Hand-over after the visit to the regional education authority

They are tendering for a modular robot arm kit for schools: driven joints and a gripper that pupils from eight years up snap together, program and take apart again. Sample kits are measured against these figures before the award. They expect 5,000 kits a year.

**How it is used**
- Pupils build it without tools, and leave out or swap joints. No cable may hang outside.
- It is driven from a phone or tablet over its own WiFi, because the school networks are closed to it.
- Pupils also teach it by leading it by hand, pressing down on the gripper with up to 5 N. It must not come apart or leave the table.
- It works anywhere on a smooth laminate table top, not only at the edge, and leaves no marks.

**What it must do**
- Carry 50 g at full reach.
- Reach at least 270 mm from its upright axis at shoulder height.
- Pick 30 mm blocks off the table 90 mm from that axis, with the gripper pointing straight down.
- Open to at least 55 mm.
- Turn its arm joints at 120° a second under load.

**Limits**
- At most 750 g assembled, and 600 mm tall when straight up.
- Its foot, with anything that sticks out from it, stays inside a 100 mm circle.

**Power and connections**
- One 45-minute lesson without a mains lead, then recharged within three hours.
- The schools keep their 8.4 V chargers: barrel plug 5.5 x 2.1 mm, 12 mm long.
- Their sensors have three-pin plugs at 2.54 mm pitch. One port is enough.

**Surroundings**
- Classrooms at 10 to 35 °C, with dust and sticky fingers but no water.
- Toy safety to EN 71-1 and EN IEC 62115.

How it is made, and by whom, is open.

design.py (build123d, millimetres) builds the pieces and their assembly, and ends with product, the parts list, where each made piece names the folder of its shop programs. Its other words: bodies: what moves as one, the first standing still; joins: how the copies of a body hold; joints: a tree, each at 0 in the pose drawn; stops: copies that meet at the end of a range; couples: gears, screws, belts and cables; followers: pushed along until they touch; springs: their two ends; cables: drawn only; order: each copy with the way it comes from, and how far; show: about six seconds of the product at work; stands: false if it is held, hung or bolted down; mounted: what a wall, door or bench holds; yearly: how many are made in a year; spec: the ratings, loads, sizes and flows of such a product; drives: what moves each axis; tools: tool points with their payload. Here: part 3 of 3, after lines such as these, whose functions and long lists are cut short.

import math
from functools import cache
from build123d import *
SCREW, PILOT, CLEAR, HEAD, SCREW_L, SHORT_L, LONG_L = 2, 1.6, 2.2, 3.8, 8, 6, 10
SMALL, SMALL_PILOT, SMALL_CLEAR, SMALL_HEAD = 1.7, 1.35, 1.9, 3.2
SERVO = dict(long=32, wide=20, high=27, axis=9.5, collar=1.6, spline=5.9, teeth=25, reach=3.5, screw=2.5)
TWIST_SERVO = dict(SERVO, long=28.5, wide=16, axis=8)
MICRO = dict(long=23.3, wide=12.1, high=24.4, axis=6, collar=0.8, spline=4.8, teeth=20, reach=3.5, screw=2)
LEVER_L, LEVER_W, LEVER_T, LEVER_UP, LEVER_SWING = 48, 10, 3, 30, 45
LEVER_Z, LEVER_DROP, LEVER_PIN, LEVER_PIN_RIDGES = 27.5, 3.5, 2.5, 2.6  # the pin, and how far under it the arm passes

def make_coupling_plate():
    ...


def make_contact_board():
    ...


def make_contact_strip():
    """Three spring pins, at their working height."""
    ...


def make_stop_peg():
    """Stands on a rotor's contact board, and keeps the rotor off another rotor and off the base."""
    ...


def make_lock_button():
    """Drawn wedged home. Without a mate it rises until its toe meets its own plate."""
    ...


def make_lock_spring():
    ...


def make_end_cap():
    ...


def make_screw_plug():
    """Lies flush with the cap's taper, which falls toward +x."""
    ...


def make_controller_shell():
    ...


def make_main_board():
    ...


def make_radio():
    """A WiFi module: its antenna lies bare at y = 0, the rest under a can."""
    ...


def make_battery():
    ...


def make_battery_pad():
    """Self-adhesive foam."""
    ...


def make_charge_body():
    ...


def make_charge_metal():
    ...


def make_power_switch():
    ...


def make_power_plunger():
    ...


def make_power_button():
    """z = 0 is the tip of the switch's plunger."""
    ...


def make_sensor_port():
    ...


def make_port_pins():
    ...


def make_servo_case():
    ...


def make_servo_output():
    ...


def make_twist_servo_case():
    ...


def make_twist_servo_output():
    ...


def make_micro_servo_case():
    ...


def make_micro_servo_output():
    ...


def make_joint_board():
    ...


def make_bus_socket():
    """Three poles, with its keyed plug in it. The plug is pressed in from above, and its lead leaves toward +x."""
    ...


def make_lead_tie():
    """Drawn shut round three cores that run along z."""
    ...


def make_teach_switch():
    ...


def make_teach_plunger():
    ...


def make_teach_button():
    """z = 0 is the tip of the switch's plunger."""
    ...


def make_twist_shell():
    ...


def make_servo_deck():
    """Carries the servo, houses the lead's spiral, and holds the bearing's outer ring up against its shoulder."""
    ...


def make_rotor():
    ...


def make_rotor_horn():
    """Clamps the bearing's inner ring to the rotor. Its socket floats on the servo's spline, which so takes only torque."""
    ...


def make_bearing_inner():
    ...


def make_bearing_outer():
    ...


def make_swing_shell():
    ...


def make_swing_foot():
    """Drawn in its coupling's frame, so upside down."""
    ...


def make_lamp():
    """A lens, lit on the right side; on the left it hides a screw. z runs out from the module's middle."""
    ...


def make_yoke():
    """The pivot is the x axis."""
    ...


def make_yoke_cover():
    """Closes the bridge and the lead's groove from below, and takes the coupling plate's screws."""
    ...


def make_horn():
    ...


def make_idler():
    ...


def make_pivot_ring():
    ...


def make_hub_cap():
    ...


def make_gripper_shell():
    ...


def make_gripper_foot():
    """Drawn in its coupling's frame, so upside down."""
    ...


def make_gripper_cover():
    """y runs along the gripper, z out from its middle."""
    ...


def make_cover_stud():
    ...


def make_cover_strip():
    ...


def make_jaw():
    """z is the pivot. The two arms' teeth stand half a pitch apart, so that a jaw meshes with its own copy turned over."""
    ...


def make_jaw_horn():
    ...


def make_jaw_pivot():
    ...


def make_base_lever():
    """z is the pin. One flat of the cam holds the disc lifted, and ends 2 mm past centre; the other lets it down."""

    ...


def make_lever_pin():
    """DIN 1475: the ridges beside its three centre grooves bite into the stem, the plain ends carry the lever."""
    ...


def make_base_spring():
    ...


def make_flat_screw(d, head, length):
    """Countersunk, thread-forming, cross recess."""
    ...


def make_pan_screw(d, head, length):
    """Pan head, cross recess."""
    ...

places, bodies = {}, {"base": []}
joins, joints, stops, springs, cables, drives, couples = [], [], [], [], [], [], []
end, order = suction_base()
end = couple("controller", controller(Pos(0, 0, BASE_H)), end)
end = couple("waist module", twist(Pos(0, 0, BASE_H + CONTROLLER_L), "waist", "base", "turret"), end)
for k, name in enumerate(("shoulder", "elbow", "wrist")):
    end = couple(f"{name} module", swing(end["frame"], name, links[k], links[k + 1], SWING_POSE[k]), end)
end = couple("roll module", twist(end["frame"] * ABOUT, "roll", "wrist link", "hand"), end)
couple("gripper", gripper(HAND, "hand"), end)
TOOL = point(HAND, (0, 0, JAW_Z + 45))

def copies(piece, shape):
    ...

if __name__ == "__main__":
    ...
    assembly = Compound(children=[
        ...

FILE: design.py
        *copies("Base spring", make_base_spring()),  # Base spring
        *copies("Base lever", make_base_lever()),  # Base lever
        *copies("Lever pin", make_lever_pin()),  # Lever pin
        *copies("Controller shell", make_controller_shell()),  # Controller shell
        *copies("Controller cap", make_end_cap()),  # Controller cap
        *copies("Screw plug", make_screw_plug()),  # Screw plug
        *copies("Battery", make_battery()),  # Battery
        *copies("Battery pad", make_battery_pad()),  # Battery pad
        *copies("Main board", make_main_board()),  # Main board
        *copies("Radio", make_radio()),  # Radio
        *copies("Charge socket", make_charge_body()),  # Charge socket
        *copies("Charge contacts", make_charge_metal()),  # Charge contacts
        *copies("Power switch", make_power_switch()),  # Power switch
        *copies("Power plunger", make_power_plunger()),  # Power plunger
        *copies("Power button", make_power_button()),  # Power button
        *copies("Sensor port", make_sensor_port()),  # Sensor port
        *copies("Port pins", make_port_pins()),  # Port pins
        *copies("Twist shell", make_twist_shell()),  # Twist shell
        *copies("Twist cap", make_end_cap()),  # Twist cap
        *copies("Rotor", make_rotor()),  # Rotor
        *copies("Rotor horn", make_rotor_horn()),  # Rotor horn
        *copies("Servo deck", make_servo_deck()),  # Servo deck
        *copies("Twist servo case", make_twist_servo_case()),  # Twist servo case
        *copies("Twist servo output", make_twist_servo_output()),  # Twist servo output
        *copies("Bearing outer", make_bearing_outer()),  # Bearing outer
        *copies("Bearing inner", make_bearing_inner()),  # Bearing inner
        *copies("Teach switch", make_teach_switch()),  # Teach switch
        *copies("Teach plunger", make_teach_plunger()),  # Teach plunger
        *copies("Teach button", make_teach_button()),  # Teach button
        *copies("Servo case", make_servo_case()),  # Servo case
        *copies("Servo output", make_servo_output()),  # Servo output
        *copies("Joint board", make_joint_board()),  # Joint board
        *copies("Bus socket", make_bus_socket()),  # Bus socket
        *copies("Lead tie", make_lead_tie()),  # Lead tie
        *copies("Swing shell", make_swing_shell()),  # Swing shell
        *copies("Swing foot", make_swing_foot()),  # Swing foot
        *copies("Lamp", make_lamp()),  # Lamp
        *copies("Yoke", make_yoke()),  # Yoke
        *copies("Yoke cover", make_yoke_cover()),  # Yoke cover
        *copies("Horn", make_horn()),  # Horn
        *copies("Idler", make_idler()),  # Idler
        *copies("Pivot ring", make_pivot_ring()),  # Pivot ring
        *copies("Hub cap", make_hub_cap()),  # Hub cap
        *copies("Gripper shell", make_gripper_shell()),  # Gripper shell
        *copies("Gripper foot", make_gripper_foot()),  # Gripper foot
        *copies("Gripper cover", make_gripper_cover()),  # Gripper cover
        *copies("Cover stud", make_cover_stud()),  # Cover stud
        *copies("Cover strip", make_cover_strip()),  # Cover strip
        *copies("Micro servo case", make_micro_servo_case()),  # Micro servo case
        *copies("Micro servo output", make_micro_servo_output()),  # Micro servo output
        *copies("Jaw", make_jaw()),  # Jaw
        *copies("Jaw horn", make_jaw_horn()),  # Jaw horn
        *copies("Jaw pivot", make_jaw_pivot()),  # Jaw pivot
        *copies("Coupling plate", make_coupling_plate()),  # Coupling plate
        *copies("Contact board", make_contact_board()),  # Contact board
        *copies("Contact strip", make_contact_strip()),  # Contact strip
        *copies("Stop peg", make_stop_peg()),  # Stop peg
        *copies("Lock button", make_lock_button()),  # Lock button
        *copies("Lock spring", make_lock_spring()),  # Lock spring
        *copies("Flat screw", make_flat_screw(SCREW, HEAD, SCREW_L)),  # Flat screw
        *copies("Long screw", make_flat_screw(SCREW, HEAD, LONG_L)),  # Long screw
        *copies("Side screw", make_flat_screw(SMALL, SMALL_HEAD, SHORT_L)),  # Side screw
        *copies("Cap screw", make_pan_screw(SCREW, HEAD, SCREW_L)),  # Cap screw
        *copies("Cover screw", make_pan_screw(SCREW, HEAD, SHORT_L)),  # Cover screw
        *copies("Board screw", make_pan_screw(SMALL, SMALL_HEAD, SHORT_L)),  # Board screw
        *copies("Spline screw", make_pan_screw(2.5, 5, SHORT_L)),  # Spline screw
        *copies("Horn screw", make_pan_screw(2, 4, SHORT_L)),  # Horn screw
    ])

BLUE, ORANGE, WHITE, BLACK, GREY = "#86c8e2 plastic", "#f67c20 plastic", "white plastic", "#262626 plastic", "#a9adb0 plastic"
SERVO_NAME = "serial bus servo 32 x 20 x 27, 7.4 V, metal gears 345:1, potentiometer, 2.4 N m and 1.5 A stalled, limited to 1 A, stall cut-off, motor shorted when unpowered"
TWIST_SERVO_NAME = "serial bus servo 28.5 x 16 x 27, 7.4 V, metal gears 380:1, potentiometer, 1.5 N m and 0.9 A stalled, limited to 0.65 A, stall cut-off, motor shorted when unpowered"
MICRO_NAME = "micro serial bus servo 23.3 x 12.1 x 25.2, 7.4 V, metal gears 420:1, potentiometer, 0.6 N m and 0.55 A stalled, limited to 0.4 A, stall cut-off"
BEARING_NAME = "thin ball bearing 6704 ZZ, 20 x 27 x 4"
CHARGE_NAME = "DC barrel socket 5.5 x 2.1, for boards, 24 V 2.5 A"
POWER_NAME = "latching push switch, right-angle, for boards, 12 V 3 A"
TEACH_NAME = "tactile switch 4.5 x 4.5 x 3.8, surface mount, 1.6 N"
PORT_NAME = "shrouded pin header, 3 poles, 2.54 mm, raised right-angle"


def made(piece, material, finish, folder=None):
    return {piece: {"folder": folder or piece.lower().replace(" ", "_"), "material": material, "finish": finish}}


def bought(piece, name, material, finish, grams, **more):
    return {piece: {"bought": name, "material": material, "finish": finish, "grams": grams, **more}}


def forming_screw(piece, head, d, length, start=0, finish="zinc steel"):
    thread = {"male": True, "d": d, "pitch": -0.45 * d, "from": [0, 0, -start], "to": [0, 0, -length]}
    return bought(piece, f"thread-forming screw for plastics {d} x {length}, {head} head, cross recess", "steel", finish, round(0.007 * d * d * length, 2), threads=[thread])


def spline_thread(servo, pitch):
    top = servo["collar"] + servo["reach"]
    return [{"male": False, "d": servo["screw"], "pitch": pitch, "from": [0, 0, top], "to": [0, 0, top - 6]}]


# Supply: the battery (2 lithium cells, 7.4 V, 750 mAh, 11 A; its own board protects and balances them) feeds one motor rail through a 7 A fuse,
#   a transistor and a shunt. The controller reads the rail's current and slows the servos if it stays over 3 A; at 6 A, or on a short across
#   bare contacts, the monitor latches the transistor off. The power button switches the 3.3 V converter (2 A; 0.2 A from the battery) and with it
#   that transistor, and so cuts all six drives. Each joint board makes its own 3.3 V (250 mA).
# Charging: the kit's 8.4 V charger, which has its own lamp, feeds a charge controller through a resettable fuse and a clamp diode. That gives 0.4 A up to
#   8.2 V, with precharge, end of charge, timer and the pack's thermistor, also with the robot switched off, and throttles or shuts on a wrong adapter.
# Bus: plus, ground and one half-duplex data line, three flexing cores of AWG 22 (0.05 mm strands), plugs of 5 A at both ends of each lead, and two
#   spring pins a pole (6 A), one from each side, across each coupling. Peak: swing servos 3 x 1 A, twist servos 2 x 0.65 A, gripper 0.4 A, 4.7 A in
#   all; 2.3 A at rated torque. Each servo (motor, H-bridge, potentiometer) limits its current and lets go after 2 s of stall, behind a resettable fuse.
#   In each module one lead runs from the foot's contacts to the joint board, one from there to the servo, and one on to the head's contacts: through
#   the hollow idler and up the cheek in a swing module, in a spiral round the rotor's drum in a twist module.
#   The data line is clamped behind a resistor at every coupling. Each joint board passes it on only once it has its address, so the controller
#   learns the modules' order, and which end of each faces it.
#   A lead that is plugged before a cap or foot closes is 25 mm longer than its way, and lies folded in the module. The controller's upper lead is
#   50 mm longer, so that it reaches the main board below the shell's open end
#   The lamp sits on the joint board, and in twist modules the teach switch too. There is no brake, fan or emergency button;
#   without power, the servos of swing and twist modules short their motors, so that the arm sinks and doesn't fall.
product = {
    "name": "Modular robot arm, Exploration version",
    "yearly": 5000,
    "pieces": {
        **made("Base cone", "ABS", BLACK), **made("Base dome", "ABS", BLACK), **made("Suction disc", "TPE", "black rubber"),
        **made("Lift stem", "PA6-GF30", BLACK), **made("Base spring", "stainless steel 304", "stainless steel"), **made("Base lever", "acetal (POM)", BLACK),
        **made("Controller shell", "ABS", BLUE), **made("Controller cap", "ABS", ORANGE, "end_cap"), **made("Twist cap", "ABS", BLUE, "end_cap"),
        **made("Screw plug", "ABS", WHITE), **made("Power button", "ABS", BLUE), **made("Teach button", "ABS", WHITE),
        **made("Twist shell", "ABS", BLUE), **made("Rotor", "acetal (POM)", GREY), **made("Rotor horn", "PA6-GF30", GREY), **made("Servo deck", "ABS", BLUE),
        **made("Battery pad", "foam", "black foam"),
        **made("Swing shell", "ABS", BLUE), **made("Swing foot", "ABS", BLUE), **made("Lamp", "PC", WHITE),
        **made("Yoke", "ABS", ORANGE), **made("Yoke cover", "ABS", ORANGE), **made("Horn", "PA6-GF30", "#9db8d0 plastic"),
        **made("Idler", "acetal (POM)", "#9db8d0 plastic"), **made("Pivot ring", "ABS", WHITE), **made("Hub cap", "ABS", ORANGE),
        **made("Gripper shell", "ABS", BLUE), **made("Gripper foot", "ABS", BLUE), **made("Gripper cover", "ABS", BLUE),
        **made("Cover stud", "ABS", WHITE), **made("Cover strip", "ABS", WHITE),
        **made("Jaw", "ABS", ORANGE), **made("Jaw horn", "PA6-GF30", WHITE), **made("Jaw pivot", "acetal (POM)", WHITE),
        **made("Coupling plate", "zinc", "nickel"), **made("Lock button", "acetal (POM)", WHITE), **made("Lock spring", "stainless steel 304", "stainless steel"),
        **made("Main board", "FR4", "green plastic"), **made("Joint board", "FR4", "green plastic"), **made("Contact board", "FR4", "white plastic"),
        **bought("Lever pin", f"grooved pin {LEVER_PIN} x {LEVER_W}, centre grooves, DIN 1475", "mild steel", "zinc steel", 0.38),
        **bought("Battery", "lithium polymer battery pack, two 702540 cells, 7.4 V 750 mAh 15 C, with protection and balancing board, thermistor and lead", "lithium polymer", "#3060c0 plastic", 36),
        **bought("Charge socket", CHARGE_NAME, "pbt", "black plastic", 1.23), **bought("Charge contacts", CHARGE_NAME, "brass, nickel-plated", "nickel", 0.42),
        **bought("Power switch", POWER_NAME, "pbt", "black plastic", 1), **bought("Power plunger", POWER_NAME, "pom", WHITE, 0.05),
        **bought("Radio", "WiFi module 13.2 x 16.6 x 2.4, board antenna, 3.3 V, surface mount", "FR4", "nickel", 1),
        **bought("Teach switch", TEACH_NAME, "pbt", "black plastic", 0.1), **bought("Teach plunger", TEACH_NAME, "pom", "black plastic", 0.02),
        **bought("Sensor port", PORT_NAME, "pbt", "#ece6d4 plastic", 0.8), **bought("Port pins", PORT_NAME, "brass", "nickel", 0.1),
        **bought("Bus socket", "low-profile wire-to-board connector, 3 poles at 1.7 mm, 5 A, surface mount, with keyed plug", "pa6", "#ece6d4 plastic", 0.15),
        **bought("Lead tie", "cable tie 1.8 x 60, nylon, 40 N", "pa6", WHITE, 0.03),
        **bought("Contact strip", "spring contact strip, 3 gold-plated pins at 2.2 mm, 3 A", "brass", "gold", 0.1),
        **bought("Stop peg", "plain solder pin 2 x 2.5, surface mount", "brass", "nickel", 0.07),
        **bought("Servo case", SERVO_NAME, "pa6, glass-filled", "black plastic", 38),
        **bought("Twist servo case", TWIST_SERVO_NAME, "pa6, glass-filled", "black plastic", 26),
        **bought("Twist servo output", TWIST_SERVO_NAME, "steel", "brass", 2, threads=spline_thread(TWIST_SERVO, 0.45)),
        **bought("Servo output", SERVO_NAME, "steel", "brass", 2, threads=spline_thread(SERVO, 0.45)),
        **bought("Micro servo case", MICRO_NAME, "pa6, glass-filled", "black plastic", 18),
        **bought("Micro servo output", MICRO_NAME, "brass", "brass", 0.8, threads=spline_thread(MICRO, 0.4)),
        **bought("Bearing outer", BEARING_NAME, "bearing steel", "steel", 3.6), **bought("Bearing inner", BEARING_NAME, "bearing steel", "steel", 2.2),
        **forming_screw("Flat screw", "countersunk", SCREW, SCREW_L, 1), **forming_screw("Side screw", "countersunk", SMALL, SHORT_L, 0.8, "blackened steel"),
        **forming_screw("Long screw", "countersunk", SCREW, LONG_L, 1),
        **forming_screw("Cap screw", "pan", SCREW, SCREW_L), **forming_screw("Cover screw", "pan", SCREW, SHORT_L), **forming_screw("Board screw", "pan", SMALL, SHORT_L),
        "Spline screw": {"bought": "ISO7045 M2.5x6"},  # this and the horn screw come with a locking patch
        "Horn screw": {"bought": "ISO7045 M2x6"},
    },
    "bodies": bodies,
    "joins": joins,
    "joints": joints,
    "stops": stops,
    "couples": couples,
    "followers": [{"joint": "cup", "between": ["Base lever-1", "Base dome-1"], "toward": -1}],
    "springs": springs,
    "drives": drives,
    "tools": [{"on": "Gripper shell-1", "at": TOOL, "payload_kg": 0.05}],
    "cables": cables,
    "order": order,
    "show": [
        {"move": {"waist": -50, "shoulder": 60, "elbow": -5, "wrist": -5}, "seconds": 1.4},
        {"move": {"grip": 30}, "seconds": 0.5},
        {"move": {"shoulder": 10, "elbow": -40, "wrist": -45, "roll": 90}, "seconds": 1.1},
        {"move": {"waist": 110, "shoulder": 60, "elbow": -5, "wrist": -5, "roll": -70}, "seconds": 1.6},
        {"move": {"grip": 0}, "seconds": 0.4},
        {"move": {"waist": 0, "shoulder": 0, "elbow": 0, "wrist": 0, "roll": 0}, "seconds": 1.4},
    ],
    "stands": False,  # the suction disc holds it to the table
    "mounted": ["Suction disc-1"],
    "spec": {
        "grams": 710,
        "volts": 7.4,
        "loads": [{"joint": "lever", "newtons": 50}, {"on": "Gripper shell-1", "newtons": 5, "way": [0, 0, -1], "at": TOOL}],  # a thumb; a hand that teaches
    },
}
